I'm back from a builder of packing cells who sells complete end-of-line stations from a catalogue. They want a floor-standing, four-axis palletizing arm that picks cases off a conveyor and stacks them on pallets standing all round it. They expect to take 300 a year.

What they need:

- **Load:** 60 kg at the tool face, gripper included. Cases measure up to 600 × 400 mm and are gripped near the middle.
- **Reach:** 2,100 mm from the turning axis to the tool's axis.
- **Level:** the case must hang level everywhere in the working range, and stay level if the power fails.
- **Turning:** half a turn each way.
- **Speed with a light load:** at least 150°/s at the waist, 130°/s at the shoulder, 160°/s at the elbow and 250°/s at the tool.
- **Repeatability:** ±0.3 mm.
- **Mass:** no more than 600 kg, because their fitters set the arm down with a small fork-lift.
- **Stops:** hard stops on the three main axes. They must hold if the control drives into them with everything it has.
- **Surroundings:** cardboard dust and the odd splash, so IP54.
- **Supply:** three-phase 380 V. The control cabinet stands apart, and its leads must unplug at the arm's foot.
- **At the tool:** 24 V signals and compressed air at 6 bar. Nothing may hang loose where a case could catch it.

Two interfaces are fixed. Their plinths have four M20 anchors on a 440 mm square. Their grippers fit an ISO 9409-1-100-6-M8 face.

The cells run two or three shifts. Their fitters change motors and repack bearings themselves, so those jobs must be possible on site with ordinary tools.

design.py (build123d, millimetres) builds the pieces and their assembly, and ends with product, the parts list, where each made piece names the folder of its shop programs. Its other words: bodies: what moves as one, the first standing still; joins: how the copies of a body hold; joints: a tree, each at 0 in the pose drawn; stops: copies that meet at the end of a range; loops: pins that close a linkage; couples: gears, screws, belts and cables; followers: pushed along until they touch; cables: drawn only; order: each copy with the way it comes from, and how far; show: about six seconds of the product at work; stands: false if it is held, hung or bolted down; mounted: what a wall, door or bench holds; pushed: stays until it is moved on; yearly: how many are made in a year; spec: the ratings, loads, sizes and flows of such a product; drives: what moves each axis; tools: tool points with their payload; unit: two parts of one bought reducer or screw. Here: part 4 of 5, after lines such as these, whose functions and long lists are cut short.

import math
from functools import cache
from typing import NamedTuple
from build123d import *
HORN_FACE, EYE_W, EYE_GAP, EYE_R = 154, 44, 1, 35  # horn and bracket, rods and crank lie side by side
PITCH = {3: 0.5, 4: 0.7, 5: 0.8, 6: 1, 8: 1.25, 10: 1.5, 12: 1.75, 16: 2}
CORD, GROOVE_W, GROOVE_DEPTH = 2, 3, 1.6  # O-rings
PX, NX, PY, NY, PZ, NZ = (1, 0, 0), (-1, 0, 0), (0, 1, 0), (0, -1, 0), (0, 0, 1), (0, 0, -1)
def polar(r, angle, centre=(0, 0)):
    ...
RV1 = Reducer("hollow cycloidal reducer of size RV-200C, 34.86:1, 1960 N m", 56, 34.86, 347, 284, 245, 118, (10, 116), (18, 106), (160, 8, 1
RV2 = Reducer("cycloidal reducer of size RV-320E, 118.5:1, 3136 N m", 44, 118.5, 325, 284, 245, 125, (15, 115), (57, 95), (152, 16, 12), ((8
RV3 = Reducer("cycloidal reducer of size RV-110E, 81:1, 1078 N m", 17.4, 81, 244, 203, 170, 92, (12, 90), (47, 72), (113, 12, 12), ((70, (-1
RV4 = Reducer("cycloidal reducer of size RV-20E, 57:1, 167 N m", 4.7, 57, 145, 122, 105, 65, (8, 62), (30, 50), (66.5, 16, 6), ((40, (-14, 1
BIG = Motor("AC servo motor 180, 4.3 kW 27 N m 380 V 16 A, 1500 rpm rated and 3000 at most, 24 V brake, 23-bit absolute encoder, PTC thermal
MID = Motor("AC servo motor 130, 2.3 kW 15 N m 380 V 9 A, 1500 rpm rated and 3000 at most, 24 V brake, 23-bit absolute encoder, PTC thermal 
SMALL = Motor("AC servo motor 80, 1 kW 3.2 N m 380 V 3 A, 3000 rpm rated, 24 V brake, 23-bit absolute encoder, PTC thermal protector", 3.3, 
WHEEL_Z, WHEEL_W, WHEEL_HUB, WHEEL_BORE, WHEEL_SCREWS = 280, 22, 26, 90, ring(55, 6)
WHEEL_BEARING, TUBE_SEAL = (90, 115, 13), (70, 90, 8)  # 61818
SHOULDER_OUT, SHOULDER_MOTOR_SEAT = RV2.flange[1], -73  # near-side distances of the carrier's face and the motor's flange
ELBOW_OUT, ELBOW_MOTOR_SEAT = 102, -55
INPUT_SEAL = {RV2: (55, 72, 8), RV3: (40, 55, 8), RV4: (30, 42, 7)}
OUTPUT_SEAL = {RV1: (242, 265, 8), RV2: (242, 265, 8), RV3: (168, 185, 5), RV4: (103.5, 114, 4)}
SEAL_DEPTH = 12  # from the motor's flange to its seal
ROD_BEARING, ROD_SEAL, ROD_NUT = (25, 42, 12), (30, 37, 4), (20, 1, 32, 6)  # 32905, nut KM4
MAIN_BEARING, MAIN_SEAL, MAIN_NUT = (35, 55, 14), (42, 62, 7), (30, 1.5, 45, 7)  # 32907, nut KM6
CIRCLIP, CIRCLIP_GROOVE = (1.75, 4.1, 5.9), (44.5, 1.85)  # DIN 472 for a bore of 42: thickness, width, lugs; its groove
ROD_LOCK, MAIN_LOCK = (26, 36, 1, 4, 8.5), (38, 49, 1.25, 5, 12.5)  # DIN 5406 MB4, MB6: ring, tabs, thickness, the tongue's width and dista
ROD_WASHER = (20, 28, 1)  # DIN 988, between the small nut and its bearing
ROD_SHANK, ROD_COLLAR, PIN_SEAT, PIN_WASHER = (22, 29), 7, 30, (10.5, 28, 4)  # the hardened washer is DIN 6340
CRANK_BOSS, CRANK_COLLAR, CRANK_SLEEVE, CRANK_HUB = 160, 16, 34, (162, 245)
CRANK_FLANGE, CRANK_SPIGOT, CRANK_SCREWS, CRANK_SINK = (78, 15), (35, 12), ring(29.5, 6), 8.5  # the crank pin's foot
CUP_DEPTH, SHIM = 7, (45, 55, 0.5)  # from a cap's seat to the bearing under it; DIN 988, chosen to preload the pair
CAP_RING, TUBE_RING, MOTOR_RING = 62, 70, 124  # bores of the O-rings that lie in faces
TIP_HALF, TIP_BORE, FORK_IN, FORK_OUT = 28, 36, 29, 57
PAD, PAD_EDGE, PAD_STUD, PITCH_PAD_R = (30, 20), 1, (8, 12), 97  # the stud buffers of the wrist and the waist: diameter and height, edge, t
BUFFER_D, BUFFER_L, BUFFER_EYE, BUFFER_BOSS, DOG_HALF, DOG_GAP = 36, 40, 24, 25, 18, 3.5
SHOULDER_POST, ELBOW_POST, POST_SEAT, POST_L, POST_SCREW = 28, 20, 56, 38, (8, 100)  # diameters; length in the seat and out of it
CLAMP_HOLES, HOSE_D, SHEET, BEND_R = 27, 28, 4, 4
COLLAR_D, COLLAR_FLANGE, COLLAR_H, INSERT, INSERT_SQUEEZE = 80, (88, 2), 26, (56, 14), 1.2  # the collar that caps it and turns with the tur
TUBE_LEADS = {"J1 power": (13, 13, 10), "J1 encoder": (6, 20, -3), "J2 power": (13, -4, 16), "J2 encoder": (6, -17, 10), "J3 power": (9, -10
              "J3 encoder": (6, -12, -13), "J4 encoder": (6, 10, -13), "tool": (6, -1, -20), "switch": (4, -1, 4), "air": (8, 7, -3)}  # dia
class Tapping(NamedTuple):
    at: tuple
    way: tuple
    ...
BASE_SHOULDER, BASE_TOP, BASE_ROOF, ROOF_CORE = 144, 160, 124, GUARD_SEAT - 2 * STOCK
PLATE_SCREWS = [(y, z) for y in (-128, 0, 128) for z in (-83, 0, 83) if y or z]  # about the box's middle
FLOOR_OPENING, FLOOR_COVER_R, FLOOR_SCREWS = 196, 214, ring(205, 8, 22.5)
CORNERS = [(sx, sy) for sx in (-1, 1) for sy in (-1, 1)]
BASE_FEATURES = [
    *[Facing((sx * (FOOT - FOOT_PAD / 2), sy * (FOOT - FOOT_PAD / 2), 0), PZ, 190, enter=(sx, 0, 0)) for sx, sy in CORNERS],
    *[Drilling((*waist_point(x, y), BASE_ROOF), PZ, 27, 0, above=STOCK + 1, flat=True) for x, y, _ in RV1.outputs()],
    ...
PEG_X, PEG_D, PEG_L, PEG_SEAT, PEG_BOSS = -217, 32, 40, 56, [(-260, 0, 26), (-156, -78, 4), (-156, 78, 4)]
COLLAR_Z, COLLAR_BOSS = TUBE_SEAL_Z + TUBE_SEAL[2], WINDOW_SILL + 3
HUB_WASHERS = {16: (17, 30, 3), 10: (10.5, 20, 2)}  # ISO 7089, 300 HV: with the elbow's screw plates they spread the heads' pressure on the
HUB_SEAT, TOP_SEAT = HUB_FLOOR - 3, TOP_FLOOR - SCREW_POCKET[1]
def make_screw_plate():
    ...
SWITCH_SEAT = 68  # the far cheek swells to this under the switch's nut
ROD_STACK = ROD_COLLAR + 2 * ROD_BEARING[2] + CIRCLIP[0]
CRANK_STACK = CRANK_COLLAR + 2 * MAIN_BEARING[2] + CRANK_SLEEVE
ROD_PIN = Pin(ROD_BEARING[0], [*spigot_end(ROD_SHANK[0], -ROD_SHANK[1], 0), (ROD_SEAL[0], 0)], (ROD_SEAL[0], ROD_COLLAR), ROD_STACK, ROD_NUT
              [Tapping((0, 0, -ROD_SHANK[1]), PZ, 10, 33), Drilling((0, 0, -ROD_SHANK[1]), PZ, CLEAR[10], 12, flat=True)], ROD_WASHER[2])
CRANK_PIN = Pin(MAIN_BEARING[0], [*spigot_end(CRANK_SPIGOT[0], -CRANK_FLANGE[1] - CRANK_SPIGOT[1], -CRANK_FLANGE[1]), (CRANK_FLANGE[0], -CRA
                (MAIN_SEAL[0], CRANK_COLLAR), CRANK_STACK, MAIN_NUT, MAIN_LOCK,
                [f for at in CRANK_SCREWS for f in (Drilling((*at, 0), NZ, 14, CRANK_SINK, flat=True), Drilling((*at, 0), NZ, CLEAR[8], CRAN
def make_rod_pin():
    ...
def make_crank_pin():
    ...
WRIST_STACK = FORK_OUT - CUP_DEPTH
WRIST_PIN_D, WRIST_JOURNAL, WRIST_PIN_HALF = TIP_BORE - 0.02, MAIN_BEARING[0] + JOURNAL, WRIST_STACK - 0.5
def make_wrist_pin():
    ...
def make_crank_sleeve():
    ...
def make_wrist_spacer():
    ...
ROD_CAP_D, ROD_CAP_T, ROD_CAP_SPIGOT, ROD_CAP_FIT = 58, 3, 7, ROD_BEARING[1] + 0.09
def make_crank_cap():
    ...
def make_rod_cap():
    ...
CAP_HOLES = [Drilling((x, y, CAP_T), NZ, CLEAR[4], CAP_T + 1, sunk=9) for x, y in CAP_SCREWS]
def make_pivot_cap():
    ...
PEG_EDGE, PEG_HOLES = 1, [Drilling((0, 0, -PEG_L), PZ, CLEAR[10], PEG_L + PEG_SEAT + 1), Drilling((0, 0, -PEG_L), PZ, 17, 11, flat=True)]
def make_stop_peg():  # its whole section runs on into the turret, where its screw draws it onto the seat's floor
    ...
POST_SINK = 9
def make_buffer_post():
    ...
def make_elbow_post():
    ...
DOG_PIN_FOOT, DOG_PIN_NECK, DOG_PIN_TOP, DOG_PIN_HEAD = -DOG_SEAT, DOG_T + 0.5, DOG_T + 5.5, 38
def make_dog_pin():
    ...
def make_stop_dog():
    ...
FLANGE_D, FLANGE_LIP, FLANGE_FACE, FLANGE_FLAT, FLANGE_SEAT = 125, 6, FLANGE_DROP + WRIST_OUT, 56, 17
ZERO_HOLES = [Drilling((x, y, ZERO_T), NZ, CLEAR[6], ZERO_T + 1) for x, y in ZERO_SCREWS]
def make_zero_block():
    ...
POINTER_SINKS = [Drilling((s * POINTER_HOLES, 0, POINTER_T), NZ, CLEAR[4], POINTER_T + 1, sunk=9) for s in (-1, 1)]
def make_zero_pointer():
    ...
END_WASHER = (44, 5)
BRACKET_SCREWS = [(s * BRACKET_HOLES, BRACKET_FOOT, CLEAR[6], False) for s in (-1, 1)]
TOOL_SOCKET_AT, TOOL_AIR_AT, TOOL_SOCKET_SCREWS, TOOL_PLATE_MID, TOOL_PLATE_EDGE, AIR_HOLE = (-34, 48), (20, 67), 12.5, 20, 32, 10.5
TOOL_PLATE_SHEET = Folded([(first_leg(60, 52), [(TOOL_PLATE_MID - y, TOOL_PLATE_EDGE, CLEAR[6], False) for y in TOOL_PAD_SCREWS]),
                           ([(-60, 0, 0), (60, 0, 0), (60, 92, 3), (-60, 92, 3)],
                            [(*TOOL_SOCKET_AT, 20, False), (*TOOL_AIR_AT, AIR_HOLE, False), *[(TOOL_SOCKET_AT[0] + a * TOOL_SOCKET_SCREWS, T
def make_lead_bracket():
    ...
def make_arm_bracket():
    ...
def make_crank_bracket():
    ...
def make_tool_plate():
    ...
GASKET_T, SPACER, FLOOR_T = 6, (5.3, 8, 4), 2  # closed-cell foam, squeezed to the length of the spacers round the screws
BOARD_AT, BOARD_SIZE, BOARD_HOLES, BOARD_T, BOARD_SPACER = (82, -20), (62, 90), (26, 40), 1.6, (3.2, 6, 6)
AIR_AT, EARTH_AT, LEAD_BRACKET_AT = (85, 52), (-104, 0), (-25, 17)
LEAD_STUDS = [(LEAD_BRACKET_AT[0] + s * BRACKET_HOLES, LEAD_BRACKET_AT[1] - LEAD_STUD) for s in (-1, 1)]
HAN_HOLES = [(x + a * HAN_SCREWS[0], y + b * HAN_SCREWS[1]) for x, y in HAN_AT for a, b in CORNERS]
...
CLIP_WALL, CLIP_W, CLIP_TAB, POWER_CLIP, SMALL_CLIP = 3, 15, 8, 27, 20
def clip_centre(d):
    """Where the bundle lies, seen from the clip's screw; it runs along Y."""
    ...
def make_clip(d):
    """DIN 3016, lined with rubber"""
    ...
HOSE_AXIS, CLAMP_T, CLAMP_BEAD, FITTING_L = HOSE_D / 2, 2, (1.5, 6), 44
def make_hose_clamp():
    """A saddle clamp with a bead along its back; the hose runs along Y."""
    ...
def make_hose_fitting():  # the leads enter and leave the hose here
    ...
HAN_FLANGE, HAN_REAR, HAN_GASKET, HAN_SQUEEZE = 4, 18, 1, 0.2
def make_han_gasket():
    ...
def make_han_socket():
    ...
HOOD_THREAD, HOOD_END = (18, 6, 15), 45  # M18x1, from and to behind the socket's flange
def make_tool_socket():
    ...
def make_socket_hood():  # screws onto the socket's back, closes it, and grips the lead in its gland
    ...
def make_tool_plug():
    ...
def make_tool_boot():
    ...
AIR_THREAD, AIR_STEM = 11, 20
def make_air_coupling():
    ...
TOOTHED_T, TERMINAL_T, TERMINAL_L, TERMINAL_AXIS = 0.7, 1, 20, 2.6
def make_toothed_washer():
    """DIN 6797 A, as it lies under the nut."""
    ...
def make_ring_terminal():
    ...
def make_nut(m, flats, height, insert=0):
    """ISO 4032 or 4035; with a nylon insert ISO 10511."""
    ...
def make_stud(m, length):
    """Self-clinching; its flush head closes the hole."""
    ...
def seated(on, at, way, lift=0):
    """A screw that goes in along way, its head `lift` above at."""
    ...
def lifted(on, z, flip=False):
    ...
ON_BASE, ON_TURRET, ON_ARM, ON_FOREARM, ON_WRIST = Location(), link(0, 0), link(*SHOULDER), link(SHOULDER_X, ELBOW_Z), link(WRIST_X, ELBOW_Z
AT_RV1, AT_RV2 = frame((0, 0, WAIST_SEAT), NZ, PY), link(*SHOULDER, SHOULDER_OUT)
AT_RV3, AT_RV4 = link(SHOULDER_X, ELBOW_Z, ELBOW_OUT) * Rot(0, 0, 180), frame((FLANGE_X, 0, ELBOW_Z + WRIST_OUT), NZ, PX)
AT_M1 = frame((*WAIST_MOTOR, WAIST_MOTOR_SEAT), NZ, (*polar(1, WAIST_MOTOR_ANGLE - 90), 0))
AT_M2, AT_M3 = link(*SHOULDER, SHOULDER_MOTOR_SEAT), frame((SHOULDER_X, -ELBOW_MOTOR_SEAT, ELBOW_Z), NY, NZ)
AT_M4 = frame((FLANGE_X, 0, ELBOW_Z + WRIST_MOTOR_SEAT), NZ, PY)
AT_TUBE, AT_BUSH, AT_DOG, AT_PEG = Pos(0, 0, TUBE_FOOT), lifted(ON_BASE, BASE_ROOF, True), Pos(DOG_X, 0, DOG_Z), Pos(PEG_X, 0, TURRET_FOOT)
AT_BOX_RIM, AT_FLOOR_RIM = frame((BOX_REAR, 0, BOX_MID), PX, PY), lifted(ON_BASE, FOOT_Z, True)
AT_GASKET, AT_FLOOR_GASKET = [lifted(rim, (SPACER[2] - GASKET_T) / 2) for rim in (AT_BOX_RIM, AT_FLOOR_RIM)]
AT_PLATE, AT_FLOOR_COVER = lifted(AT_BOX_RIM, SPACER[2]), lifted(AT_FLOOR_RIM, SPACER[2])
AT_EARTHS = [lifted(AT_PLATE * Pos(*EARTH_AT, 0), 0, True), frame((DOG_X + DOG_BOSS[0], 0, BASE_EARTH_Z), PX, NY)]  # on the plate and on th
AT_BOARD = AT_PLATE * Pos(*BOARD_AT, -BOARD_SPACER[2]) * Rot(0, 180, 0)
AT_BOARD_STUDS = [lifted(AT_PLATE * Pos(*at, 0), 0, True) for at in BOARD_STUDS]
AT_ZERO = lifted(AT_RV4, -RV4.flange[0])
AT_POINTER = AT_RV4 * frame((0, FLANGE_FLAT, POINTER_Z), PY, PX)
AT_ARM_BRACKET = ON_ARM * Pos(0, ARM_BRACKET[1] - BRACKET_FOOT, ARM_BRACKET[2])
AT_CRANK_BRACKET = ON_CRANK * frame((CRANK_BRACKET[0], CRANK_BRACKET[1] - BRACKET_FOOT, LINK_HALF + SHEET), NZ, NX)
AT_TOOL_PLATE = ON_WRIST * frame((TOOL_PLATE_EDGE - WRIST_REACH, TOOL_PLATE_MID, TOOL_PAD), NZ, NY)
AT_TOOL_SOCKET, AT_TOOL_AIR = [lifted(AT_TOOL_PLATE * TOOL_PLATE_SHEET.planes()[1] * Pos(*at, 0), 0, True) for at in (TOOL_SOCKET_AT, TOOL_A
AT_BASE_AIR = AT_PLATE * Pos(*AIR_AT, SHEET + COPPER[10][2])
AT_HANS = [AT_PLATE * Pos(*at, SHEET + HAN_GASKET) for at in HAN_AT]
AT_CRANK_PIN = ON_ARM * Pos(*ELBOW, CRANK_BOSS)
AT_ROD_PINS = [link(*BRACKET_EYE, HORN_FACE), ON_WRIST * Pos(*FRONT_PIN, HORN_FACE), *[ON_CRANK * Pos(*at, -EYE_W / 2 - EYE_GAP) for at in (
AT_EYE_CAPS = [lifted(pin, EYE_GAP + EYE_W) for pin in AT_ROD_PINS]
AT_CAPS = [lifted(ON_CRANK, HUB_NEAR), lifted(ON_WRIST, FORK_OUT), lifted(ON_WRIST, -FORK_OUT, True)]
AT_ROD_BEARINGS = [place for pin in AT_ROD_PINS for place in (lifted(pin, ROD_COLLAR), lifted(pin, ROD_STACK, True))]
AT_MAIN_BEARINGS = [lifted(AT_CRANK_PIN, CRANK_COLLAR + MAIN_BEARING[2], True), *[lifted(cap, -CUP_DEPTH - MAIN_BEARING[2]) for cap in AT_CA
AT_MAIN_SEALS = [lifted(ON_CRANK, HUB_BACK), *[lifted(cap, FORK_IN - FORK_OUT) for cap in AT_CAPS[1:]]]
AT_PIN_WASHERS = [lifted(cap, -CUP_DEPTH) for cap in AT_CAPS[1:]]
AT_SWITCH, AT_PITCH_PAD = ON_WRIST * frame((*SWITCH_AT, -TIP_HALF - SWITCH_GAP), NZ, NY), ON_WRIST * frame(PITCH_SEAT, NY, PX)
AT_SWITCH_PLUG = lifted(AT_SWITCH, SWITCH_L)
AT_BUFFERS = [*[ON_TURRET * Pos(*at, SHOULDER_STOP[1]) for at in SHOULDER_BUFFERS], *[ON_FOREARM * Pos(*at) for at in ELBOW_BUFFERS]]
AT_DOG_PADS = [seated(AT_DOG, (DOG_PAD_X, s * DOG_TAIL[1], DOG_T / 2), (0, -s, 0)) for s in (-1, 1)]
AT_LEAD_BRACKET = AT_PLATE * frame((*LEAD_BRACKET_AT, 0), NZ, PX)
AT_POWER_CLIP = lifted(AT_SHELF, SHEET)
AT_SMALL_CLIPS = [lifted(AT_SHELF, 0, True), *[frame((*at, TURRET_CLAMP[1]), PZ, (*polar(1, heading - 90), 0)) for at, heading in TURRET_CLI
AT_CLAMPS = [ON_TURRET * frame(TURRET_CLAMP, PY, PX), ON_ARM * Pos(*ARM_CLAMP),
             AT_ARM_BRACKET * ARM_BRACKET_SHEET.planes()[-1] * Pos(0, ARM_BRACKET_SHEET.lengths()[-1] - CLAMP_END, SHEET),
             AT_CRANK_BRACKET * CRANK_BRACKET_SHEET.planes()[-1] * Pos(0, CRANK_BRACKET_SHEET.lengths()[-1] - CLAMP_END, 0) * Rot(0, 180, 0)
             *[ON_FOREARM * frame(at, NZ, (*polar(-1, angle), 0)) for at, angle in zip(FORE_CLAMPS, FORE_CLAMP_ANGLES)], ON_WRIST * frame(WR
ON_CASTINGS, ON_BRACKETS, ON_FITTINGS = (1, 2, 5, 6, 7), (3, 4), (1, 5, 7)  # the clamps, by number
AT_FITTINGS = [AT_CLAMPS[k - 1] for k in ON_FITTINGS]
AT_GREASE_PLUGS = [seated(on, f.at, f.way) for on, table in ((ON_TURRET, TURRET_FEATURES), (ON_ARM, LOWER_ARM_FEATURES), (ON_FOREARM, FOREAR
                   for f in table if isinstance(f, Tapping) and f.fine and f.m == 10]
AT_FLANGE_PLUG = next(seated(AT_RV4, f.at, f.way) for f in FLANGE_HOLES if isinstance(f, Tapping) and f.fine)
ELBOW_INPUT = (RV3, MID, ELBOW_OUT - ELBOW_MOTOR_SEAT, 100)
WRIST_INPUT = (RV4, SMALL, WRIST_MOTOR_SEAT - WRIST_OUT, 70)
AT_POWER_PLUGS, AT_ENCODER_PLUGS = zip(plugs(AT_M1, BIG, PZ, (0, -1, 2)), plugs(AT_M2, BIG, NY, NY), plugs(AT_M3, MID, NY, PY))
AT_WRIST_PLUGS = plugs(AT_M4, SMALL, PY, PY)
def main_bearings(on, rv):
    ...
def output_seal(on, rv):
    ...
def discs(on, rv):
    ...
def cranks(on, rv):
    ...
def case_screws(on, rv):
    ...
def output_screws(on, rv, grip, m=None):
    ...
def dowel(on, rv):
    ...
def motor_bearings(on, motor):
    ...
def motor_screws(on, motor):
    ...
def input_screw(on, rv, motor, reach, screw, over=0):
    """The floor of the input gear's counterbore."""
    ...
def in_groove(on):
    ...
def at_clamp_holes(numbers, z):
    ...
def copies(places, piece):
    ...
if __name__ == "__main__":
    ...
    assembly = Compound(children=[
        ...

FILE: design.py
        *copies(output_screws(AT_RV2, RV2, HUB_SEAT - SHOULDER_OUT, 16), make_flat_ring(*HUB_WASHERS[16])),  # Large hub washer
        *copies(output_screws(AT_RV2, RV2, HUB_SEAT - SHOULDER_OUT, 10), make_flat_ring(*HUB_WASHERS[10])),  # Small hub washer
        *copies(output_screws(AT_RV2, RV2, HUB_SEAT - SHOULDER_OUT + HUB_WASHERS[16][2], 16), make_screw(16, 65)),  # Large hub screw
        *copies(output_screws(AT_RV2, RV2, HUB_SEAT - SHOULDER_OUT + HUB_WASHERS[10][2], 10), make_screw(10, 55)),  # Small hub screw
        # waist and shoulder share these
        *copies([lifted(AT_RV1, case_groove(RV1)), lifted(AT_RV2, case_groove(RV2))], make_o_ring(ring_on(RV1.body_d))),  # Large case O-ring
        *copies([lifted(AT_RV1, SPIGOT_GROOVE), lifted(AT_RV2, SPIGOT_GROOVE)], make_o_ring(ring_on(RV1.spigot_d))),  # Large carrier O-ring
        *copies([dowel(AT_RV1, RV1), dowel(AT_RV2, RV2)], make_dowel(10)),  # Large dowel
        *copies([AT_M1, AT_M2], make_motor_housing(BIG)),  # Large motor housing
        *copies([AT_M1, AT_M2], make_motor_stator(BIG)),  # Large motor stator
        *copies([AT_M1, AT_M2], make_motor_rotor(BIG)),  # Large motor rotor
        *copies([AT_M1, AT_M2], make_motor_brake(BIG)),  # Large motor brake
        *copies([AT_M1, AT_M2], make_motor_encoder(BIG)),  # Large motor encoder
        *copies(motor_bearings(AT_M1, BIG) + motor_bearings(AT_M2, BIG), make_motor_bearing(BIG)),  # Large motor bearing
        *copies([lifted(on, BIG.pilot[1] - BIG.seal[2]) for on in (AT_M1, AT_M2)], make_lip_seal(*BIG.seal)),  # Large motor seal
        *copies([AT_M1, AT_M2], make_key(BIG)),  # Large motor key
        *copies(motor_screws(AT_M1, BIG) + motor_screws(AT_M2, BIG), make_screw(12, 35)),  # Large motor screw
        # elbow
        AT_RV3 * make_reducer_case(RV3),  # Elbow reducer case-1
        AT_RV3 * make_reducer_carrier(RV3),  # Elbow reducer carrier-1
        *copies(main_bearings(AT_RV3, RV3), make_main_bearing(RV3)),  # Elbow main bearing
        output_seal(AT_RV3, RV3) * make_lip_seal(*OUTPUT_SEAL[RV3]),  # Elbow output seal-1
        *copies(discs(AT_RV3, RV3), make_cycloid_disc(RV3)),  # Elbow cycloid disc
        *copies(cranks(AT_RV3, RV3), make_crankshaft(RV3)),  # Elbow crankshaft
        AT_M3 * make_input_gear(*ELBOW_INPUT),  # Elbow input gear-1
        input_screw(AT_M3, *ELBOW_INPUT) * make_flat_ring(*COPPER[6]),  # Elbow gear ring-1
        input_screw(AT_M3, *ELBOW_INPUT, COPPER[6][2]) * make_screw(6, ELBOW_INPUT[3]),  # Elbow gear screw-1
        lifted(AT_M3, SEAL_DEPTH) * make_lip_seal(*INPUT_SEAL[RV3]),  # Elbow input seal-1
        *copies(case_screws(AT_RV3, RV3), make_screw(12, 50)),  # Elbow case screw
        *copies([lifted(AT_RV3, TOP_SEAT - ELBOW_OUT) * Rot(0, 0, 120 * k) for k in range(3)], make_screw_plate()),  # Screw plate
        *copies(output_screws(AT_RV3, RV3, TOP_SEAT - ELBOW_OUT + SHEET), make_screw(12, 60)),  # Elbow carrier screw
        lifted(AT_RV3, case_groove(RV3)) * make_o_ring(ring_on(RV3.body_d)),  # Elbow case O-ring-1
        lifted(AT_RV3, SPIGOT_GROOVE) * make_o_ring(ring_on(RV3.spigot_d)),  # Elbow carrier O-ring-1
        dowel(AT_RV3, RV3) * make_dowel(6),  # Elbow dowel-1
        AT_M3 * make_motor_housing(MID),  # Elbow motor housing-1
        AT_M3 * make_motor_stator(MID),  # Elbow motor stator-1
        AT_M3 * make_motor_rotor(MID),  # Elbow motor rotor-1
        AT_M3 * make_motor_brake(MID),  # Elbow motor brake-1
        AT_M3 * make_motor_encoder(MID),  # Elbow motor encoder-1
        *copies(motor_bearings(AT_M3, MID), make_motor_bearing(MID)),  # Elbow motor bearing
        AT_M3 * make_key(MID),  # Elbow motor key-1
        *copies(motor_screws(AT_M3, MID), make_screw(8, 30)),  # Elbow motor screw
        # wrist
        AT_RV4 * make_reducer_case(RV4),  # Wrist reducer case-1
        AT_RV4 * make_reducer_carrier(RV4),  # Wrist reducer carrier-1
        *copies(main_bearings(AT_RV4, RV4), make_main_bearing(RV4)),  # Wrist main bearing
        output_seal(AT_RV4, RV4) * make_lip_seal(*OUTPUT_SEAL[RV4]),  # Wrist output seal-1
        *copies(discs(AT_RV4, RV4), make_cycloid_disc(RV4)),  # Wrist cycloid disc
        *copies(cranks(AT_RV4, RV4), make_crankshaft(RV4)),  # Wrist crankshaft
        AT_M4 * make_input_gear(*WRIST_INPUT),  # Wrist input gear-1
        input_screw(AT_M4, *WRIST_INPUT) * make_flat_ring(*COPPER[5]),  # Wrist gear ring-1
        input_screw(AT_M4, *WRIST_INPUT, COPPER[5][2]) * make_screw(5, WRIST_INPUT[3]),  # Wrist gear screw-1
        lifted(AT_M4, SEAL_DEPTH) * make_lip_seal(*INPUT_SEAL[RV4]),  # Wrist input seal-1
        *copies([place for k, place in enumerate(case_screws(AT_RV4, RV4)) if k not in (3, 4, 5)], make_screw(6, 30)),  # Wrist case screw
        *copies(output_screws(AT_RV4, RV4, FLANGE_SEAT), make_screw(8, 30)),  # Flange screw
        lifted(AT_RV4, case_groove(RV4)) * make_o_ring(ring_on(RV4.body_d)),  # Wrist case O-ring-1
        lifted(AT_RV4, SPIGOT_GROOVE) * make_o_ring(ring_on(RV4.spigot_d)),  # Wrist carrier O-ring-1
        dowel(AT_RV4, RV4) * make_dowel(4),  # Wrist dowel-1
        AT_M4 * make_motor_housing(SMALL),  # Wrist motor housing-1
        AT_M4 * make_motor_stator(SMALL),  # Wrist motor stator-1
        AT_M4 * make_motor_rotor(SMALL),  # Wrist motor rotor-1
        AT_M4 * make_motor_brake(SMALL),  # Wrist motor brake-1
        AT_M4 * make_motor_encoder(SMALL),  # Wrist motor encoder-1
        *copies(motor_bearings(AT_M4, SMALL), make_motor_bearing(SMALL)),  # Wrist motor bearing
        AT_M4 * make_key(SMALL),  # Wrist motor key-1
        *copies(motor_screws(AT_M4, SMALL), make_screw(6, 20)),  # Wrist motor screw
        AT_ZERO * make_zero_block(),  # Zero block-1
        *copies([AT_ZERO * Pos(*f.at) for f in ZERO_HOLES], make_screw(6, 45)),  # Zero block screw
        AT_POINTER * make_zero_pointer(),  # Zero pointer-1
        *copies([AT_POINTER * Pos(*f.at) for f in POINTER_SINKS], make_sunk_screw(4, 10)),  # Pointer screw
        # rod ends
        *copies(AT_ROD_PINS, make_rod_pin()),  # Rod pin
        *copies([lifted(pin, -PIN_SEAT, True) for pin in AT_ROD_PINS], make_flat_ring(*PIN_WASHER)),  # Rod pin washer
        *copies([lifted(pin, -PIN_SEAT - PIN_WASHER[2], True) for pin in AT_ROD_PINS], make_screw(10, 35)),  # Rod pin screw
        *copies([lifted(pin, EYE_GAP) for pin in AT_ROD_PINS], make_lip_seal(*ROD_SEAL)),  # Rod seal
        *copies(AT_ROD_BEARINGS, make_cone(*ROD_BEARING)),  # Rod bearing cone
        *copies(AT_ROD_BEARINGS, make_cup(*ROD_BEARING)),  # Rod bearing cup
        *copies([lifted(pin, ROD_COLLAR + ROD_BEARING[2]) for pin in AT_ROD_PINS], make_circlip()),  # Rod circlip
        *copies([lifted(pin, ROD_STACK) for pin in AT_ROD_PINS], make_flat_ring(*ROD_WASHER)),  # Rod washer
        *copies([lifted(pin, ROD_STACK + ROD_WASHER[2]) for pin in AT_ROD_PINS], make_lock_washer(ROD_PIN)),  # Rod lock washer
        *copies([lifted(pin, ROD_PIN.end() - ROD_NUT[3]) for pin in AT_ROD_PINS], make_lock_nut(ROD_PIN)),  # Rod nut
        *copies(AT_EYE_CAPS[:2], make_rod_cap()),  # Rod cap
        *copies([lifted(cap, ROD_CAP_T) for cap in AT_EYE_CAPS[:2]], make_set_screw(6, 4)),  # Rod cap plug
        *copies(AT_EYE_CAPS[2:], make_crank_cap()),  # Crank cap
        # crank hub and wrist pivot
        AT_CRANK_PIN * make_crank_pin(),  # Crank pin-1
        *copies([AT_CRANK_PIN * Pos(*at, -CRANK_SINK) for at in CRANK_SCREWS], make_screw(8, 25)),  # Crank pin screw
        lifted(AT_CRANK_PIN, CRANK_COLLAR + MAIN_BEARING[2]) * make_crank_sleeve(),  # Crank sleeve-1
        lifted(AT_CRANK_PIN, CRANK_STACK) * make_lock_washer(CRANK_PIN),  # Crank lock washer-1
        lifted(AT_CRANK_PIN, CRANK_STACK + MAIN_LOCK[2]) * make_lock_nut(CRANK_PIN),  # Crank nut-1
        lifted(ON_WRIST, WRIST_PIN_HALF - WRIST_STACK) * make_wrist_pin(),  # Wrist pin-1
        *copies([lifted(at, END_WASHER[1]) for at in AT_PIN_WASHERS], make_sunk_screw(8, 25)),  # Wrist pin screw
        *copies([lifted(cap, TIP_HALF - FORK_OUT) for cap in AT_CAPS[1:]], make_wrist_spacer()),  # Wrist spacer
        *copies(AT_MAIN_SEALS, make_lip_seal(*MAIN_SEAL)),  # Pivot seal
        *copies(AT_MAIN_BEARINGS, make_cone(*MAIN_BEARING)),  # Pivot bearing cone
        *copies(AT_MAIN_BEARINGS, make_cup(*MAIN_BEARING)),  # Pivot bearing cup
        *copies(AT_CAPS, make_pivot_cap()),  # Pivot cap
        *copies([lifted(cap, -CUP_DEPTH) for cap in AT_CAPS], make_flat_ring(*SHIM)),  # Shim
        *copies([in_groove(cap) for cap in AT_CAPS], make_o_ring(CAP_RING)),  # Cap O-ring
        *copies([cap * Pos(*f.at) for cap in AT_CAPS for f in CAP_HOLES], make_sunk_screw(4, 12)),  # Cap screw
        # stops and plugs
        AT_PEG * make_stop_peg(),  # Stop peg-1
        lifted(AT_PEG, PEG_HOLES[1].depth - PEG_L, True) * make_screw(10, 100),  # Peg screw-1
        AT_DOG * make_stop_dog(),  # Stop dog-1
        *copies(AT_DOG_PADS, make_pad()),  # Dog pad
        *copies(AT_DOG_PADS, make_pad_stud()),  # Dog pad stud
        AT_DOG * make_dog_pin(),  # Dog pin-1
        lifted(AT_DOG, DOG_PIN_TOP) * make_sunk_screw(8, 90),  # Dog screw-1
        *copies(AT_BUFFERS[:2], make_buffer_post()),  # Buffer post
        *copies(AT_BUFFERS[:2], make_buffer(SHOULDER_POST)),  # Buffer
        *copies(AT_BUFFERS[2:], make_elbow_post()),  # Elbow post
        *copies(AT_BUFFERS[2:], make_buffer(ELBOW_POST)),  # Elbow buffer
        *copies([lifted(at, POST_L - POST_SINK) for at in AT_BUFFERS], make_screw(*POST_SCREW)),  # Buffer screw
        AT_PITCH_PAD * make_pad(),  # Pitch pad-1
        AT_PITCH_PAD * make_pad_stud(),  # Pitch pad stud-1
        AT_SWITCH * make_switch(),  # Pitch switch-1
        lifted(AT_SWITCH, SWITCH_SEAT - TIP_HALF - SWITCH_GAP) * make_nut(12, 18, 6),  # Switch nut-1
        AT_SWITCH_PLUG * make_plug(SWITCH_D),  # Switch plug-1
        AT_SWITCH_PLUG * make_boot(SWITCH_D),  # Switch plug boot-1
        *copies(AT_GREASE_PLUGS, make_screw_plug(10)),  # Grease plug
        AT_FLANGE_PLUG * make_screw_plug(10),  # Flange plug-1
        *copies([seated(ON_BASE, f.at, f.way) for f in BASE_FEATURES if isinstance(f, Tapping) and f.fine], make_screw_plug(16)),  # Drain plug
        # floor cover
        AT_FLOOR_GASKET * make_floor_gasket(),  # Floor gasket-1
        *copies([*[AT_FLOOR_RIM * Pos(*at, 0) for at in FLOOR_SCREWS], *[AT_BOX_RIM * Pos(*at, 0) for at in PLATE_SCREWS]], make_flat_ring(*SPACER)),  # Gasket spacer
        AT_FLOOR_COVER * make_floor_cover(),  # Floor cover-1
        *copies([AT_FLOOR_COVER * Pos(*at, FLOOR_T) for at in FLOOR_SCREWS], make_button_screw(5, 16)),  # Floor screw
        # connector plate
        AT_GASKET * make_plate_gasket(),  # Plate gasket-1
        AT_PLATE * make_connector_plate(),  # Connector plate-1
        *copies([AT_PLATE * Pos(*at, SHEET) for at in PLATE_SCREWS], make_button_screw(5, 16)),  # Plate screw
        *copies(AT_HANS, make_han_gasket()),  # Socket gasket
        *copies(AT_HANS, make_han_socket()),  # Base socket
        *copies([AT_PLATE * Pos(*at, SHEET + HAN_GASKET + HAN_FLANGE) for at in HAN_HOLES], make_screw(4, 10)),  # Socket screw
        lifted(AT_EARTHS[0], -SHEET) * make_stud(6, 15),  # Earth stud-1
        lifted(AT_EARTHS[1], TOOTHED_T + TERMINAL_T) * make_button_screw(6, 12),  # Earth screw-1
        *copies(AT_EARTHS, make_toothed_washer()),  # Earth washer
        *copies([lifted(at, TOOTHED_T) for at in AT_EARTHS], make_ring_terminal()),  # Earth terminal
        lifted(AT_EARTHS[0], TOOTHED_T + TERMINAL_T) * make_nut(6, 10, 5.2),  # Earth nut-1
        *copies([lifted(at, -SHEET) for at in AT_BOARD_STUDS], make_stud(3, 18)),  # Board stud
        *copies(AT_BOARD_STUDS, make_flat_ring(*BOARD_SPACER)),  # Board spacer
        AT_BOARD * make_battery_board(),  # Battery board-1
        *copies([lifted(at, BOARD_SPACER[2] + BOARD_T) for at in AT_BOARD_STUDS], make_nut(3, 5.5, 2.4, 1.6)),  # Board nut
        lifted(AT_BASE_AIR, -COPPER[10][2]) * make_flat_ring(*COPPER[10]),  # Air ring-1
        *copies([AT_BASE_AIR, AT_TOOL_AIR], make_air_coupling()),  # Air coupling
        *copies([lifted(AT_PLATE * Pos(*AIR_AT, 0), 0, True), lifted(AT_TOOL_AIR, -SHEET, True)], make_nut(10, 16, 5)),  # Air nut
        # harness
        *copies(AT_POWER_PLUGS, make_plug(BIG.plugs[0])),  # Motor plug
        *copies(AT_POWER_PLUGS, make_boot(BIG.plugs[0])),  # Motor plug boot
        *copies(AT_ENCODER_PLUGS, make_plug(BIG.plugs[1])),  # Encoder plug
        *copies(AT_ENCODER_PLUGS, make_boot(BIG.plugs[1])),  # Encoder plug boot
        AT_WRIST_PLUGS[0] * make_plug(SMALL.plugs[0]),  # Wrist plug-1
        AT_WRIST_PLUGS[0] * make_boot(SMALL.plugs[0]),  # Wrist plug boot-1
        AT_WRIST_PLUGS[1] * make_plug(SMALL.plugs[1]),  # Wrist encoder plug-1
        AT_WRIST_PLUGS[1] * make_boot(SMALL.plugs[1]),  # Wrist encoder plug boot-1
        AT_LEAD_BRACKET * make_lead_bracket(),  # Lead bracket-1

        *copies([lifted(AT_PLATE * Pos(*at, 0), SHEET, True) for at in LEAD_STUDS], make_stud(6, 18)),  # Lead stud
        *copies([*[lifted(AT_PLATE * Pos(*at, 0), -SHEET, True) for at in LEAD_STUDS], lifted(AT_SMALL_CLIPS[0], CLAMP_T)], make_nut(6, 10, 5.2, 1.8)),  # Lead nut
        AT_POWER_CLIP * make_clip(POWER_CLIP),  # Power clip-1
        *copies(AT_SMALL_CLIPS, make_clip(SMALL_CLIP)),  # Small clip
        lifted(AT_POWER_CLIP, CLAMP_T) * make_button_screw(6, 20),  # Clip bolt-1
        *copies([lifted(at, CLAMP_T) for at in AT_SMALL_CLIPS[1:]], make_button_screw(6, 12)),  # Clip screw
        AT_ARM_BRACKET * make_arm_bracket(),  # Arm bracket-1
        AT_CRANK_BRACKET * make_crank_bracket(),  # Crank bracket-1
        AT_TOOL_PLATE * make_tool_plate(),  # Tool plate-1
        *copies([*[AT_ARM_BRACKET * Pos(x, y, SHEET) for x, y, *_ in BRACKET_SCREWS], *[seated(AT_CRANK_BRACKET, (x, y, 0), PZ) for x, y, *_ in BRACKET_SCREWS],
                 *[AT_TOOL_PLATE * Pos(x, y, SHEET) for x, y, *_ in TOOL_PLATE_SHEET.legs[0][1]]], make_button_screw(6, 12)),  # Bracket screw
        *copies(AT_CLAMPS, make_hose_clamp()),  # Hose clamp
        *copies(at_clamp_holes(ON_CASTINGS, CLAMP_T), make_button_screw(6, 12)),  # Clamp screw
        *copies(at_clamp_holes(ON_BRACKETS, CLAMP_T), make_button_screw(6, 16)),  # Clamp bolt
        *copies([lifted(at, 0, True) for at in at_clamp_holes(ON_BRACKETS, -SHEET)], make_nut(6, 10, 5.2, 1.8)),  # Clamp nut
        *copies(AT_FITTINGS, make_hose_fitting()),  # Hose fitting
        AT_TOOL_SOCKET * make_tool_socket(),  # Tool socket-1
        *copies([AT_TOOL_SOCKET * Pos(a * TOOL_SOCKET_SCREWS, b * TOOL_SOCKET_SCREWS, 2) for a, b in CORNERS], make_button_screw(3, 6)),  # Tool socket screw
        AT_TOOL_SOCKET * make_socket_hood(),  # Tool socket hood-1
        AT_TOOL_SOCKET * make_tool_plug(),  # Tool plug-1
        AT_TOOL_SOCKET * make_tool_boot(),  # Tool plug boot-1
    ])


# ---------------------------------------------------------------- the product
YELLOW, BLACK, BLACKENED = "#ecd22b paint", "black paint", "blackened steel"
IRON, LIGHT, CARBON, SHAFT, BAR, PLATE, ACETAL = "ductile iron", "aluminium A356", "steel C45", "alloy steel 42CrMo4", "aluminium 6061-T6", "mild steel S235", "acetal (POM)"


def n(name, first=1, last=None):
    """Names of a piece's copies."""
    return [f"{name}-{k}" for k in range(first, (last or first) + 1)]


def made(material, finish, *names, **more):
    return {name: {"folder": name.lower().replace(" ", "_"), "material": material, "finish": finish, **more} for name in names}


def bought(name, finish=None, **more):
    return {"bought": name, **({"finish": finish} if finish else {}), **more}


def thread(male, d, pitch, start, end):
    return {"male": male, "d": d, "pitch": pitch, "from": list(start), "to": list(end)}


def pin_threads(pin):
    return [thread(True, *pin.nut[:2], (0, 0, pin.end()), (0, 0, pin.stack))]


def o_ring(bore):
    return bought(f"ORING {int(bore)}x{CORD}")


def lip_seal(size):
    return bought("rotary shaft seal {}x{}x{} NBR".format(*size), "black rubber", material="rubber NBR")


def reducer_pieces(joint, rv, feed):
    part = lambda share, finish="steel", **more: bought(rv.name, finish, material="steel", grams=round(1000 * rv.kg * share), **more)
    more = {"threads": [thread(False, 6, 1, (*at, 0), (*at, -9.5)) for at in WHEEL_SCREWS]} if rv.hollow else {}
    case, carrier, bearing, disc, crank = (0.467, 0.29, 0.025, 0.066, 0.012) if rv.hollow else (0.31, 0.375, 0.03, 0.085, 0.02)
    return {f"{joint} reducer case": part(case, YELLOW), f"{joint} main bearing": part(bearing), f"{joint} cycloid disc": part(disc), f"{joint} crankshaft": part(crank),
            f"{joint} reducer carrier": part(carrier, threads=[thread(False, m, PITCH[m], (x, y, 0), (x, y, -2 * m)) for x, y, m in rv.outputs()]),
            f"{joint} output seal": bought(rv.name, "black rubber", material="rubber NBR"), f"{joint} {feed}": part(0.025, **more)}


def motor_pieces(size, motor):
    part = lambda share, finish, material="steel", **more: bought(motor.name, finish, material=material, grams=round(1000 * motor.kg * share), **more)
    _, tip, m = motor.shaft
    sockets = [thread(True, d, 1, (mouth, 0, -depth), (mouth - 12 * d / PLUG_THREAD, 0, -depth)) for (depth, mouth), d in zip(motor.sockets, motor.plugs)]
    housing, stator, rotor, brake, bearing, encoder = (0.21, 0.4, 0.222, 0.14, 0.011, 0.006) if motor.fins else (0.27, 0.32, 0.25, 0.08, 0.03, 0.02)
    return {f"{size} motor housing": part(housing, BLACK, "aluminium", threads=sockets),
            f"{size} motor stator": part(stator, "copper"), f"{size} motor rotor": part(rotor, "steel", threads=[thread(False, m, PITCH[m], (0, 0, tip), (0, 0, tip - 3 * m))]),
            f"{size} motor brake": part(brake, BLACKENED), f"{size} motor encoder": part(encoder, "green plastic", "PBT-GF30"), f"{size} motor bearing": part(bearing, "steel"),
            f"{size} motor key": bought("parallel key DIN 6885 A {}x{}x{}".format(*motor.key), "steel", material="steel C45")}


def plug_pieces(name, kind, size):
    k = size / PLUG_THREAD
    return {name: bought(kind, BLACK, material="aluminium", grams=round(130 * k ** 3), threads=[thread(False, size, 1, (0, 0, -10 * k), (0, 0, 0))]),
            f"{name} boot": bought(kind, "grey plastic", material="PA6", grams=round(12 * k ** 2))}


def pad_pieces(name, shore):
    kind = "polyurethane stud buffer {}x{}, M{}x{}, {} Shore A".format(*PAD, *PAD_STUD, shore)
    return {name: bought(kind, "black rubber", material="TPU", grams=15),
            f"{name} stud": bought(kind, BLACKENED, material="steel", grams=16, threads=[thread(True, PAD_STUD[0], PITCH[PAD_STUD[0]], (0, 0, 0), (0, 0, -PAD_STUD[1]))])}


def reducer_case(joint):
    return [f"{joint} reducer case-1", *n(f"{joint} main bearing", 1, 2), f"{joint} output seal-1"]


def reducer_carrier(joint):
    return [f"{joint} reducer carrier-1", *n(f"{joint} cycloid disc", 1, 2), *n(f"{joint} crankshaft", 1, 3)]


def motor_case(size, k=1):
    return [*[f"{size} motor {part}-{k}" for part in ("housing", "stator", "brake", "encoder", *["seal"] * (size == "Large"))], *n(f"{size} motor bearing", 2 * k - 1, 2 * k)]


def motor_shaft(size, k=1):
    return [f"{size} motor rotor-{k}", f"{size} motor key-{k}"]


def plug(name, first, last=None):
    return n(name, first, last) + n(f"{name} boot", first, last)


def pad(name, k=1):
    return [f"{name}-{k}", f"{name} stud-{k}"]


def rod_pin(k):
    """What is fast to the k-th rod pin."""
    return [f"Rod pin-{k}", f"Rod pin washer-{k}", f"Rod pin screw-{k}", f"Rod washer-{k}", f"Rod lock washer-{k}", f"Rod nut-{k}", *n("Rod bearing cone", 2 * k - 1, 2 * k)]


def eye_cap(k):
    return [f"Rod cap-{k}", f"Rod cap plug-{k}"] if k < 3 else [f"Crank cap-{k - 2}"]


def rod_eye(k):
    """What is fast in the eye round it."""
    return [f"Rod seal-{k}", f"Rod circlip-{k}", *eye_cap(k), *n("Rod bearing cup", 2 * k - 1, 2 * k)]


def cap(k):
    return [f"Pivot cap-{k}", f"Shim-{k}", f"Cap O-ring-{k}", f"Pivot seal-{k}", *n("Cap screw", 4 * k - 3, 4 * k)]


def clamp_fasteners(k):
    kinds, j = (("Clamp bolt", "Clamp nut"), ON_BRACKETS.index(k)) if k in ON_BRACKETS else (("Clamp screw",), ON_CASTINGS.index(k))
    return [n(kind, 2 * j + 1, 2 * j + 2) for kind in kinds]


def clamp(k):
    return [f"Hose clamp-{k}", *sum(clamp_fasteners(k), [])]


def buffers(first):
    """The two on a link: posts, caps and screws."""
    return [*[n(name, 1, 2) for name in (("Buffer post", "Buffer") if first == 1 else ("Elbow post", "Elbow buffer"))], n("Buffer screw", first, first + 1)]


def put(names, way=None, travel=150):
    step = {"put": [names] if isinstance(names, str) else names}
    return {**step, "from": list(way), "travel": travel} if way else step


def stretch(*rings):
    return {"put": list(rings), "in_place": "opened"}


def unit(name, steps, way, travel):
    """Built on the bench, then put in."""
    return [{"group": name, "steps": steps}, put("@" + name, way, travel)]


def towards(place, way=PZ):
    return tuple(round(v, 4) for v in (place * Pos(*way)).position - place.position)


def motor_steps(size, k, place, gear_steps, travel):
    name = f"{size.lower()} motor {k}"
    return [*unit(name, [put([*motor_case(size, k), f"{size} motor rotor-{k}"]), put(f"{size} motor key-{k}", towards(place, PX), 40), *gear_steps], towards(place, NZ), travel),
            put(n(f"{size} motor screw", 4 * k - 3, 4 * k), towards(place, NZ), 60)]


def gear_steps(joint, place):
    return [put(f"{joint} input gear-1", towards(place), 100), *[put(f"{joint} gear {part}-1", towards(place), 120) for part in ("ring", "screw")]]


def reducer_steps(joint, place, rings, dowel_name, *more):
    return [put([*reducer_case(joint), *reducer_carrier(joint), *more]), stretch(*rings), put(dowel_name, towards(place), 30)]


def pin_steps(k):
    return [put(f"Rod pin-{k}", NY, 40), put(f"Rod pin washer-{k}", PY, 25), put(f"Rod pin screw-{k}", PY, 55)]


def eye_steps(k):
    first, second = [[f"Rod bearing cone-{j}", f"Rod bearing cup-{j}"] for j in (2 * k - 1, 2 * k)]
    return [put(names, NY, 60) for names in (first, f"Rod circlip-{k}", second, f"Rod washer-{k}", f"Rod lock washer-{k}", f"Rod nut-{k}", *eye_cap(k))]


def cap_steps(k, way):
    return [put(f"Cap O-ring-{k}", way, 30), put(f"Pivot cap-{k}", way, 30), put(n("Cap screw", 4 * k - 3, 4 * k), way, 30)]


def pivot_bearing(k, way):
    return put([f"Pivot bearing cone-{k}", f"Pivot bearing cup-{k}"], way, 90)


def clamp_steps(k):
    way = towards(AT_CLAMPS[k - 1])
    screws, *nuts = clamp_fasteners(k)
    return [put(f"Hose clamp-{k}", way, 40), put(screws, way, 30), *[put(names, towards(AT_CLAMPS[k - 1], NZ), 11) for names in nuts]]


def hinge(name, on, moves, at, axis, **more):
    return {"name": name, "type": "hinge", "on": on, "moves": moves, "at": list(at), "axis": list(axis), **more}


def spot(place, at=(0, 0, 0)):
    return [round(v, 2) for v in (place * Pos(*at)).position]


def via(body, place, at, way):
    return [body, spot(place, at), list(towards(place, way))]


def plug_end(body, place, size):
    """A lead's last point, in the boot of an angled plug."""
    return via(body, place, (BOOT_END * size / PLUG_THREAD, 0, PLUG_ELBOW * size / PLUG_THREAD), NX)


def in_clamp(body, k, along=0, across=0, over=0, way=PY):
    return via(body, AT_CLAMPS[k - 1], (across, along, HOSE_AXIS + over), way)


def route(body, *points):
    return [[body, list(at), list(way)] for at, way in points]


def in_clip(body, place, d, across, over, way=PY):
    x, _, z = clip_centre(d)
    return via(body, place, (x + across, 0, z + over), way)


def base_lead(name, start, clip, *onward):
    """From the connector plate through its clip, round a loop in the column and up the cable tube to the turret's collar.
    Nothing grips it on the 1.1 m between that clip and the collar, so half a turn of J1 twists it by under 180 degrees a metre. clip: place, size, and the lead's place in it."""
    gripped, (d, x, y) = in_clip("base", *clip, towards(clip[0].inverse(), NX)), TUBE_LEADS[name]
    z = round(gripped[1][2] / 2)
    loop = [((170, gripped[1][1] + 6, z + 26), (-1, 0, -0.3)), ((x + 40, y - 85, z), (-0.75, -0.65, 0)), ((x - 60, y - 125, z - 6), NX), ((x - 125, y - 62, z - 6), PY), ((x - 65, y, z), PX)]
    return cable(d, [*start, gripped, *route("base", *loop, ((x, y, BASE_ROOF - 4), PZ)), *route("turret", *[((x, y, COLLAR_Z + h), PZ) for h in (0, COLLAR_H)]), *onward])


def power(along, across, over):
    """A lead's module in the upper base socket, and its place in the clip behind."""
    return [via("base", AT_HANS[0], (along, 0, -HAN_REAR), NZ)], (AT_POWER_CLIP, POWER_CLIP, across, over)


def signal(along, r, angle):
    """The same for the lower one."""
    return [via("base", AT_HANS[1], (along, 0, -HAN_REAR), NZ)], (AT_SMALL_CLIPS[0], SMALL_CLIP, *polar(r, angle))


def hose_lead(name, start, clip, across, over):
    """A lead as far as the hose's mouth on the turret."""
    return base_lead(name, start, clip, *route("turret", ((across + 10, over - 40, 388 + over), (0.4, -0.9, 0))), in_clamp("turret", 1, FITTING_L / 2, across, over, NY))


def earth_end(k):
    return via("base", AT_EARTHS[k], (TERMINAL_L, 0, TOOTHED_T + TERMINAL_AXIS), PX)


def from_the_hose(across, over):
    """A lead's place in the hose's mouth on the wrist; nothing flexes it from there on."""
    return in_clamp("wrist", 7, FITTING_L / 2, across, over)


def s_bend(start, end):
    """A lead in two even arcs, between ends that point the same way."""
    body, first, way, last = start[0], Vector(start[1]), Vector(start[2]), Vector(end[1])
    span = last - first
    aside = span - way * span.dot(way)
    r, turn, side = span.dot(span) / (4 * aside.length), 2 * math.atan2(aside.length, span.dot(way)), aside.normalized()
    arc = [(way * (r * math.sin(a)) + side * (r - r * math.cos(a)), way * math.cos(a) + side * math.sin(a)) for a in (turn / 3, 2 * turn / 3, turn)]
    points = [*[(first + step, heading) for step, heading in arc], *[(last - step, heading) for step, heading in arc[1::-1]]]
    return [start, *[via(body, Location(), at, heading) for at, heading in points], end]


def cable(d, through, finish="black rubber"):
    return {"d": d, "finish": finish, "through": through}


product = {
    "name": "Four-axis palletizing robot, 60 kg, 2100 mm",
    "yearly": 300,
    "pieces": {
        # The A356 castings are solution-treated and aged to T6 before they are machined, and the 42CrMo4 is bought quenched and tempered
        **made(IRON, YELLOW, "Base", "Turret", "Bell crank", "Rear rod", "Upper rod"),
        **made(LIGHT, YELLOW, "Lower arm", "Forearm", "Wrist housing"), **made("wear steel 450 HB", YELLOW, "Screw plate"),
        **made(SHAFT, "steel", "Rod pin", threads=pin_threads(ROD_PIN)), **made(SHAFT, YELLOW, "Crank pin", threads=pin_threads(CRANK_PIN)),
        **made(SHAFT, "steel", "Wrist pin", "Waist wheel", "Waist pinion"),
        **made(CARBON, "steel", "Crank sleeve", "Wrist spacer", "End washer"),
        **made(CARBON, BLACKENED, "Tool flange", "Cable tube", "Zero block"), **made(SHAFT, BLACKENED, "Stop dog", "Stop peg", "Buffer post", "Elbow post"), **made(SHAFT, YELLOW, "Dog pin"),
        **made(BAR, BLACK, "Rod cap", "Crank cap", "Cable collar"), **made(BAR, YELLOW, "Pivot cap"),
        **made(PLATE, BLACK, "Connector plate", "Floor cover", "Arm bracket", "Crank bracket", "Lead bracket", "Tool plate"), **made(PLATE, BLACKENED, "Zero pointer"),
        **made("foam", "black rubber", "Plate gasket", "Floor gasket"), **made(ACETAL, "black plastic", "Cable bush"), **made("FR4", "green", "Battery board"),
        **reducer_pieces("Waist", RV1, "centre gear"), **reducer_pieces("Shoulder", RV2, "input gear"), **reducer_pieces("Elbow", RV3, "input gear"), **reducer_pieces("Wrist", RV4, "input gear"),
        **motor_pieces("Large", BIG), "Large motor seal": bought(BIG.name, "black rubber", material="rubber NBR"), **motor_pieces("Elbow", MID), **motor_pieces("Wrist", SMALL),
        **plug_pieces("Motor plug", "keyed angled power plug size 28, 8 poles, 500 V 40 A", BIG.plugs[0]), **plug_pieces("Encoder plug", "keyed angled signal plug size 25, 12 poles, 60 V", BIG.plugs[1]),
        **plug_pieces("Wrist plug", "keyed angled power plug M15, 8 poles, 630 V 14 A", SMALL.plugs[0]), **plug_pieces("Wrist encoder plug", "keyed angled signal plug M12, 8 poles, 30 V", SMALL.plugs[1]),
        # The cap screws are class 12.9. Every screw goes in with threadlocker, which also seals those that pass through the connector plate
        **{name: bought(f"ISO4762 {size}", YELLOW) for name, size in {
            "Waist case screw": "M12x110", "Shoulder case screw": "M12x60", "Large hub screw": "M16x65", "Small hub screw": "M10x55", "Elbow case screw": "M12x50", "Elbow carrier screw": "M12x60",
            "Wrist case screw": "M6x30", "Crank pin screw": "M8x25"}.items()},
        **{name: bought(f"ISO4762 {size}", BLACKENED) for name, size in {
            "Wheel screw": "M6x25", "Waist carrier screw": "M16x55", "Shoulder gear screw": "M8x90", "Large motor screw": "M12x35", "Elbow gear screw": "M6x100", "Elbow motor screw": "M8x30",
            "Wrist gear screw": "M5x70", "Flange screw": "M8x30", "Wrist motor screw": "M6x20", "Zero block screw": "M6x45", "Rod pin screw": "M10x35",
            "Peg screw": "M10x100", "Buffer screw": "M8x100", "Socket screw": "M4x10"}.items()},
        **{name: bought(f"ISO10642 {size}", BLACKENED) for name, size in {"Pinion screw": "M8x25", "Wrist pin screw": "M8x25", "Tube screw": "M4x16", "Pointer screw": "M4x10"}.items()},
        "Cap screw": bought("ISO10642 M4x12", YELLOW), "Dog screw": bought("ISO10642 M8x90", YELLOW),
        **{name: bought(f"ISO7380 {size}", BLACKENED) for name, size in {"Plate screw": "M5x16", "Floor screw": "M5x16", "Bracket screw": "M6x12", "Clamp screw": "M6x12", "Clamp bolt": "M6x16",
                                                                         "Clip screw": "M6x12", "Clip bolt": "M6x20", "Bush screw": "M5x12"}.items()},
        "Earth screw": bought("ISO7380 M6x12"), "Tool socket screw": bought("ISO7380 M3x6"),
        "Rod cap plug": bought("self-locking set screw M6x4 with nylon patch", BLACKENED, material="steel", threads=[thread(True, 6, 1, (0, 0, 0), (0, 0, -4))]),
        "Earth stud": bought("STUD M6x15"), "Lead stud": bought("STUD M6x18"), "Lead nut": bought("ISO7040 M6"), "Board stud": bought("STUD M3x18"), "Board nut": bought("ISO10511 M3"),
        **{name: bought("spacer sleeve {}x{}x{}".format(*size), "zinc steel", material="steel") for name, size in (("Gasket spacer", SPACER), ("Board spacer", BOARD_SPACER))},
        **{name: bought("shim ring DIN 988 {}x{}x{}".format(*size), "steel", material="spring steel") for name, size in (("Shim", SHIM), ("Rod washer", ROD_WASHER))},
        **{name: bought("sealing ring DIN 7603 A {}x{}x{}".format(m, *COPPER[m][1:]), "copper", material="copper")
           for name, m in (("Shoulder gear ring", 8), ("Elbow gear ring", 6), ("Wrist gear ring", 5), ("Air ring", 10))},
        "Large hub washer": bought("ISO7089 M16", YELLOW), "Small hub washer": bought("ISO7089 M10", YELLOW),
        "Rod pin washer": bought("hardened washer DIN 6340 {}x{}x{}".format(*PIN_WASHER), BLACKENED, material="steel C45"),
        "Rod circlip": bought(f"circlip DIN 472 {ROD_BEARING[1]}x{CIRCLIP[0]}", BLACKENED, material="spring steel", flexible=True),
        "Clamp nut": bought("ISO7040 M6"), "Air nut": bought("ISO4035 M10x1"), "Earth nut": bought("ISO4032 M6"), "Earth washer": bought("toothed lock washer DIN 6797 A 6.4", "zinc steel", material="spring steel"),
        "Earth terminal": bought("ring terminal DIN 46234 6-6", "tin", material="copper"),
        "Large dowel": bought("ISO2338 10x24"), "Elbow dowel": bought("ISO2338 6x18"), "Wrist dowel": bought("ISO2338 4x12"),
        "Tube O-ring": o_ring(TUBE_RING), "Cap O-ring": o_ring(CAP_RING), "Motor O-ring": o_ring(MOTOR_RING),
        "Large case O-ring": o_ring(ring_on(RV1.body_d)), "Large carrier O-ring": o_ring(ring_on(RV1.spigot_d)),
        "Elbow case O-ring": o_ring(ring_on(RV3.body_d)), "Elbow carrier O-ring": o_ring(ring_on(RV3.spigot_d)), "Wrist case O-ring": o_ring(ring_on(RV4.body_d)), "Wrist carrier O-ring": o_ring(ring_on(RV4.spigot_d)),
        "Tube seal": lip_seal(TUBE_SEAL), "Shoulder input seal": lip_seal(INPUT_SEAL[RV2]), "Elbow input seal": lip_seal(INPUT_SEAL[RV3]), "Wrist input seal": lip_seal(INPUT_SEAL[RV4]),
        "Rod seal": lip_seal(ROD_SEAL), "Pivot seal": lip_seal(MAIN_SEAL),
        **{f"Wheel bearing {part}": bought("ball bearing 61818, 90x115x13", "steel", material="bearing steel 100Cr6", grams=140) for part in ("inner", "outer")},
        **{f"Rod bearing {part}": bought("taper roller bearing 32905, 25x42x12", "steel", material="bearing steel 100Cr6", grams=grams) for part, grams in (("cone", 42), ("cup", 22))},
        **{f"Pivot bearing {part}": bought("taper roller bearing 32907, 35x55x14", "steel", material="bearing steel 100Cr6", grams=grams) for part, grams in (("cone", 82), ("cup", 40))},
        **{name: bought(f"lock nut DIN 981 KM{m // 5}, M{m}x{pitch}", "steel", material="steel", threads=[thread(False, m, pitch, (0, 0, 0), (0, 0, high))]) for name, (m, pitch, _, high) in (("Rod nut", ROD_NUT), ("Crank nut", MAIN_NUT))},
        **{name: bought(f"tab washer DIN 5406 MB{nut[0] // 5}", "steel", material="steel DC01") for name, nut in (("Rod lock washer", ROD_NUT), ("Crank lock washer", MAIN_NUT))},
        **{name: bought(f"screw plug DIN 908 M{m}x{pitch} with sealing ring", finish, material="steel", threads=[thread(True, m, pitch, (0, 0, 0), (0, 0, -SCREW_PLUGS[m][1]))])
           for name, m, pitch, finish in (("Grease plug", 10, 1, YELLOW), ("Flange plug", 10, 1, BLACKENED), ("Drain plug", 16, 1.5, YELLOW))},
        **{name: bought(f"polyurethane buffer cap {post - 1}x{BUFFER_D}x{BUFFER_L}, 95 Shore A", "#f4f59a plastic", material="TPU", grams=grams)
           for name, post, grams in (("Buffer", SHOULDER_POST, 21), ("Elbow buffer", ELBOW_POST, 34))},
        **pad_pieces("Dog pad", 95), **pad_pieces("Pitch pad", 85),
        "Pitch switch": bought("inductive safety sensor M12x1, 24 V, two outputs, 4 mm on any metal, off when covered", "nickel", material="brass", grams=25,
                               threads=[thread(True, SWITCH_D, 1, (0, 0, 0), (0, 0, SWITCH_L))]),
        **plug_pieces("Switch plug", "keyed angled sensor plug M12, 4 poles, 30 V", SWITCH_D),
        "Cable insert": bought("slit multi-hole cable gland insert for a bore of 56, 14 thick, 11 holes, IP65", "black rubber", material="rubber EPDM"),
        "Switch nut": bought("ISO4035 M12x1"),
        **{name: bought(f"rubber-lined cable clip DIN 3016 {d}x{CLIP_W}", "zinc steel", material="steel", grams=d - 4) for name, d in (("Power clip", POWER_CLIP), ("Small clip", SMALL_CLIP))},
        "Hose clamp": bought("saddle clamp for conduit 28, two holes", "zinc steel", material="steel", grams=28),
        "Hose fitting": bought("break-out boot for conduit 28", "black rubber", material="rubber NBR", grams=25),
        "Base socket": bought("heavy-duty modular bulkhead socket size 24 B with lever, keyed, 500 V 40 A", "#b4b6b9 paint", material="aluminium", grams=290),
        "Socket gasket": bought("flange gasket for a size 24 B housing", "black rubber", material="rubber NBR"),
        "Tool socket": bought("keyed round flange socket, 12 poles, 24 V 3 A", "nickel", material="brass", grams=35,
                              threads=[thread(True, 22, 1, (0, 0, 16), (0, 0, 4)), thread(True, HOOD_THREAD[0], 1, (0, 0, -HOOD_THREAD[2]), (0, 0, -HOOD_THREAD[1]))]),
        "Tool socket hood": bought("straight backshell M18x1 with cable gland for 4 to 7, IP67", BLACK, material="aluminium", grams=22,
                                   threads=[thread(False, HOOD_THREAD[0], 1, (0, 0, -HOOD_THREAD[1]), (0, 0, -HOOD_THREAD[2] - 1))]),
        "Tool plug": bought("keyed round plug, 12 poles, 24 V 3 A", "nickel", material="brass", grams=60, threads=[thread(False, 22, 1, (0, 0, 6), (0, 0, 16))]),
        "Tool plug boot": bought("keyed round plug, 12 poles, 24 V 3 A", "black plastic", material="PA6", grams=5),
        "Air coupling": bought("bulkhead air coupling M10x1 for tube 8", "nickel", material="brass", grams=35, threads=[thread(True, 10, 1, (0, 0, 0), (0, 0, -AIR_THREAD))]),
    },
    "bodies": {
        "base": ["Base-1"],
        "dog": ["Stop dog-1", *pad("Dog pad", 1), *pad("Dog pad", 2)],
        "turret": ["Turret-1", *reducer_case("Waist"), *reducer_case("Shoulder"), *motor_case("Large", 1), *motor_case("Large", 2), *n("Large motor screw", 1, 8), *n("Waist case screw", 1, 8),
                   *n("Shoulder case screw", 1, 16), *n("Large case O-ring", 1, 2), "Wheel bearing outer-1", "Tube seal-1", "Shoulder input seal-1", "Stop peg-1", "Peg screw-1", *rod_pin(1),
                   *sum(buffers(1), []), *n("Grease plug", 1, 2), "Motor O-ring-1", *plug("Motor plug", 1, 2), *plug("Encoder plug", 1, 2), *clamp(1), "Hose fitting-1",
                   "Cable collar-1", "Cable insert-1", *n("Small clip", 2, 3), *n("Clip screw", 1, 2)],
        "waist wheel": ["Waist centre gear-1", "Waist wheel-1", *n("Wheel screw", 1, 6), "Wheel bearing inner-1"],
        "waist rotor": [*motor_shaft("Large", 1), "Waist pinion-1", "End washer-1", "Pinion screw-1"],
        "shoulder rotor": [*motor_shaft("Large", 2), "Shoulder input gear-1", "Shoulder gear ring-1", "Shoulder gear screw-1"],
        "lower arm": ["Lower arm-1", *reducer_carrier("Shoulder"), *reducer_carrier("Elbow"), *n("Large hub screw", 1, 6), *n("Small hub screw", 1, 18), *n("Elbow carrier screw", 1, 12),
                      *n("Large hub washer", 1, 6), *n("Small hub washer", 1, 18), *n("Screw plate", 1, 3),
                      "Large carrier O-ring-2", "Elbow carrier O-ring-1", "Large dowel-2", "Elbow dowel-1", "Crank pin-1", *n("Crank pin screw", 1, 6), "Crank sleeve-1", "Crank lock washer-1", "Crank nut-1",
                      *n("Pivot bearing cone", 1, 2), *n("Grease plug", 3, 4), "Arm bracket-1", *n("Bracket screw", 1, 2), *clamp(2), *clamp(3)],
        "forearm": ["Forearm-1", *reducer_case("Elbow"), *motor_case("Elbow"), *n("Elbow motor screw", 1, 4), *n("Elbow case screw", 1, 12), "Elbow case O-ring-1", "Elbow input seal-1",
                    *sum(buffers(3), []), "Grease plug-5", *plug("Motor plug", 3), *plug("Encoder plug", 3), "Wrist pin-1", *n("Wrist spacer", 1, 2), *n("Pivot bearing cone", 3, 4),
                    *n("End washer", 2, 3), *n("Wrist pin screw", 1, 2), *clamp(5), *clamp(6), "Hose fitting-2"],
        "elbow rotor": [*motor_shaft("Elbow"), "Elbow input gear-1", "Elbow gear ring-1", "Elbow gear screw-1"],
        "wrist": ["Wrist housing-1", *reducer_case("Wrist"), *motor_case("Wrist"), *n("Wrist motor screw", 1, 4), *n("Wrist case screw", 1, 13), "Wrist case O-ring-1", "Wrist input seal-1",
                  "Zero block-1", *n("Zero block screw", 1, 2), *rod_pin(2), *cap(2), *cap(3), *n("Pivot bearing cup", 3, 4), "Grease plug-6", *plug("Wrist plug", 1), *plug("Wrist encoder plug", 1),
                  "Pitch switch-1", "Switch nut-1", *plug("Switch plug", 1), "Tool plate-1", *n("Bracket screw", 5, 6), "Tool socket-1", *n("Tool socket screw", 1, 4), *plug("Tool plug", 1), "Air coupling-2", "Air nut-2",
                  "Tool socket hood-1", *pad("Pitch pad"), *clamp(7), "Hose fitting-3"],
        "wrist rotor": [*motor_shaft("Wrist"), "Wrist input gear-1", "Wrist gear ring-1", "Wrist gear screw-1"],
        "flange": ["Tool flange-1", *reducer_carrier("Wrist"), *n("Flange screw", 1, 6), "Wrist carrier O-ring-1", "Wrist dowel-1", "Zero pointer-1", *n("Pointer screw", 1, 2), "Flange plug-1"],
        "crank": ["Bell crank-1", *rod_eye(3), *rod_eye(4), *cap(1), *n("Pivot bearing cup", 1, 2), "Crank bracket-1", *n("Bracket screw", 3, 4), *clamp(4)],
        "rear rod": ["Rear rod-1", *rod_eye(1), *rod_pin(3)],
        "upper rod": ["Upper rod-1", *rod_eye(2), *rod_pin(4)],
    },
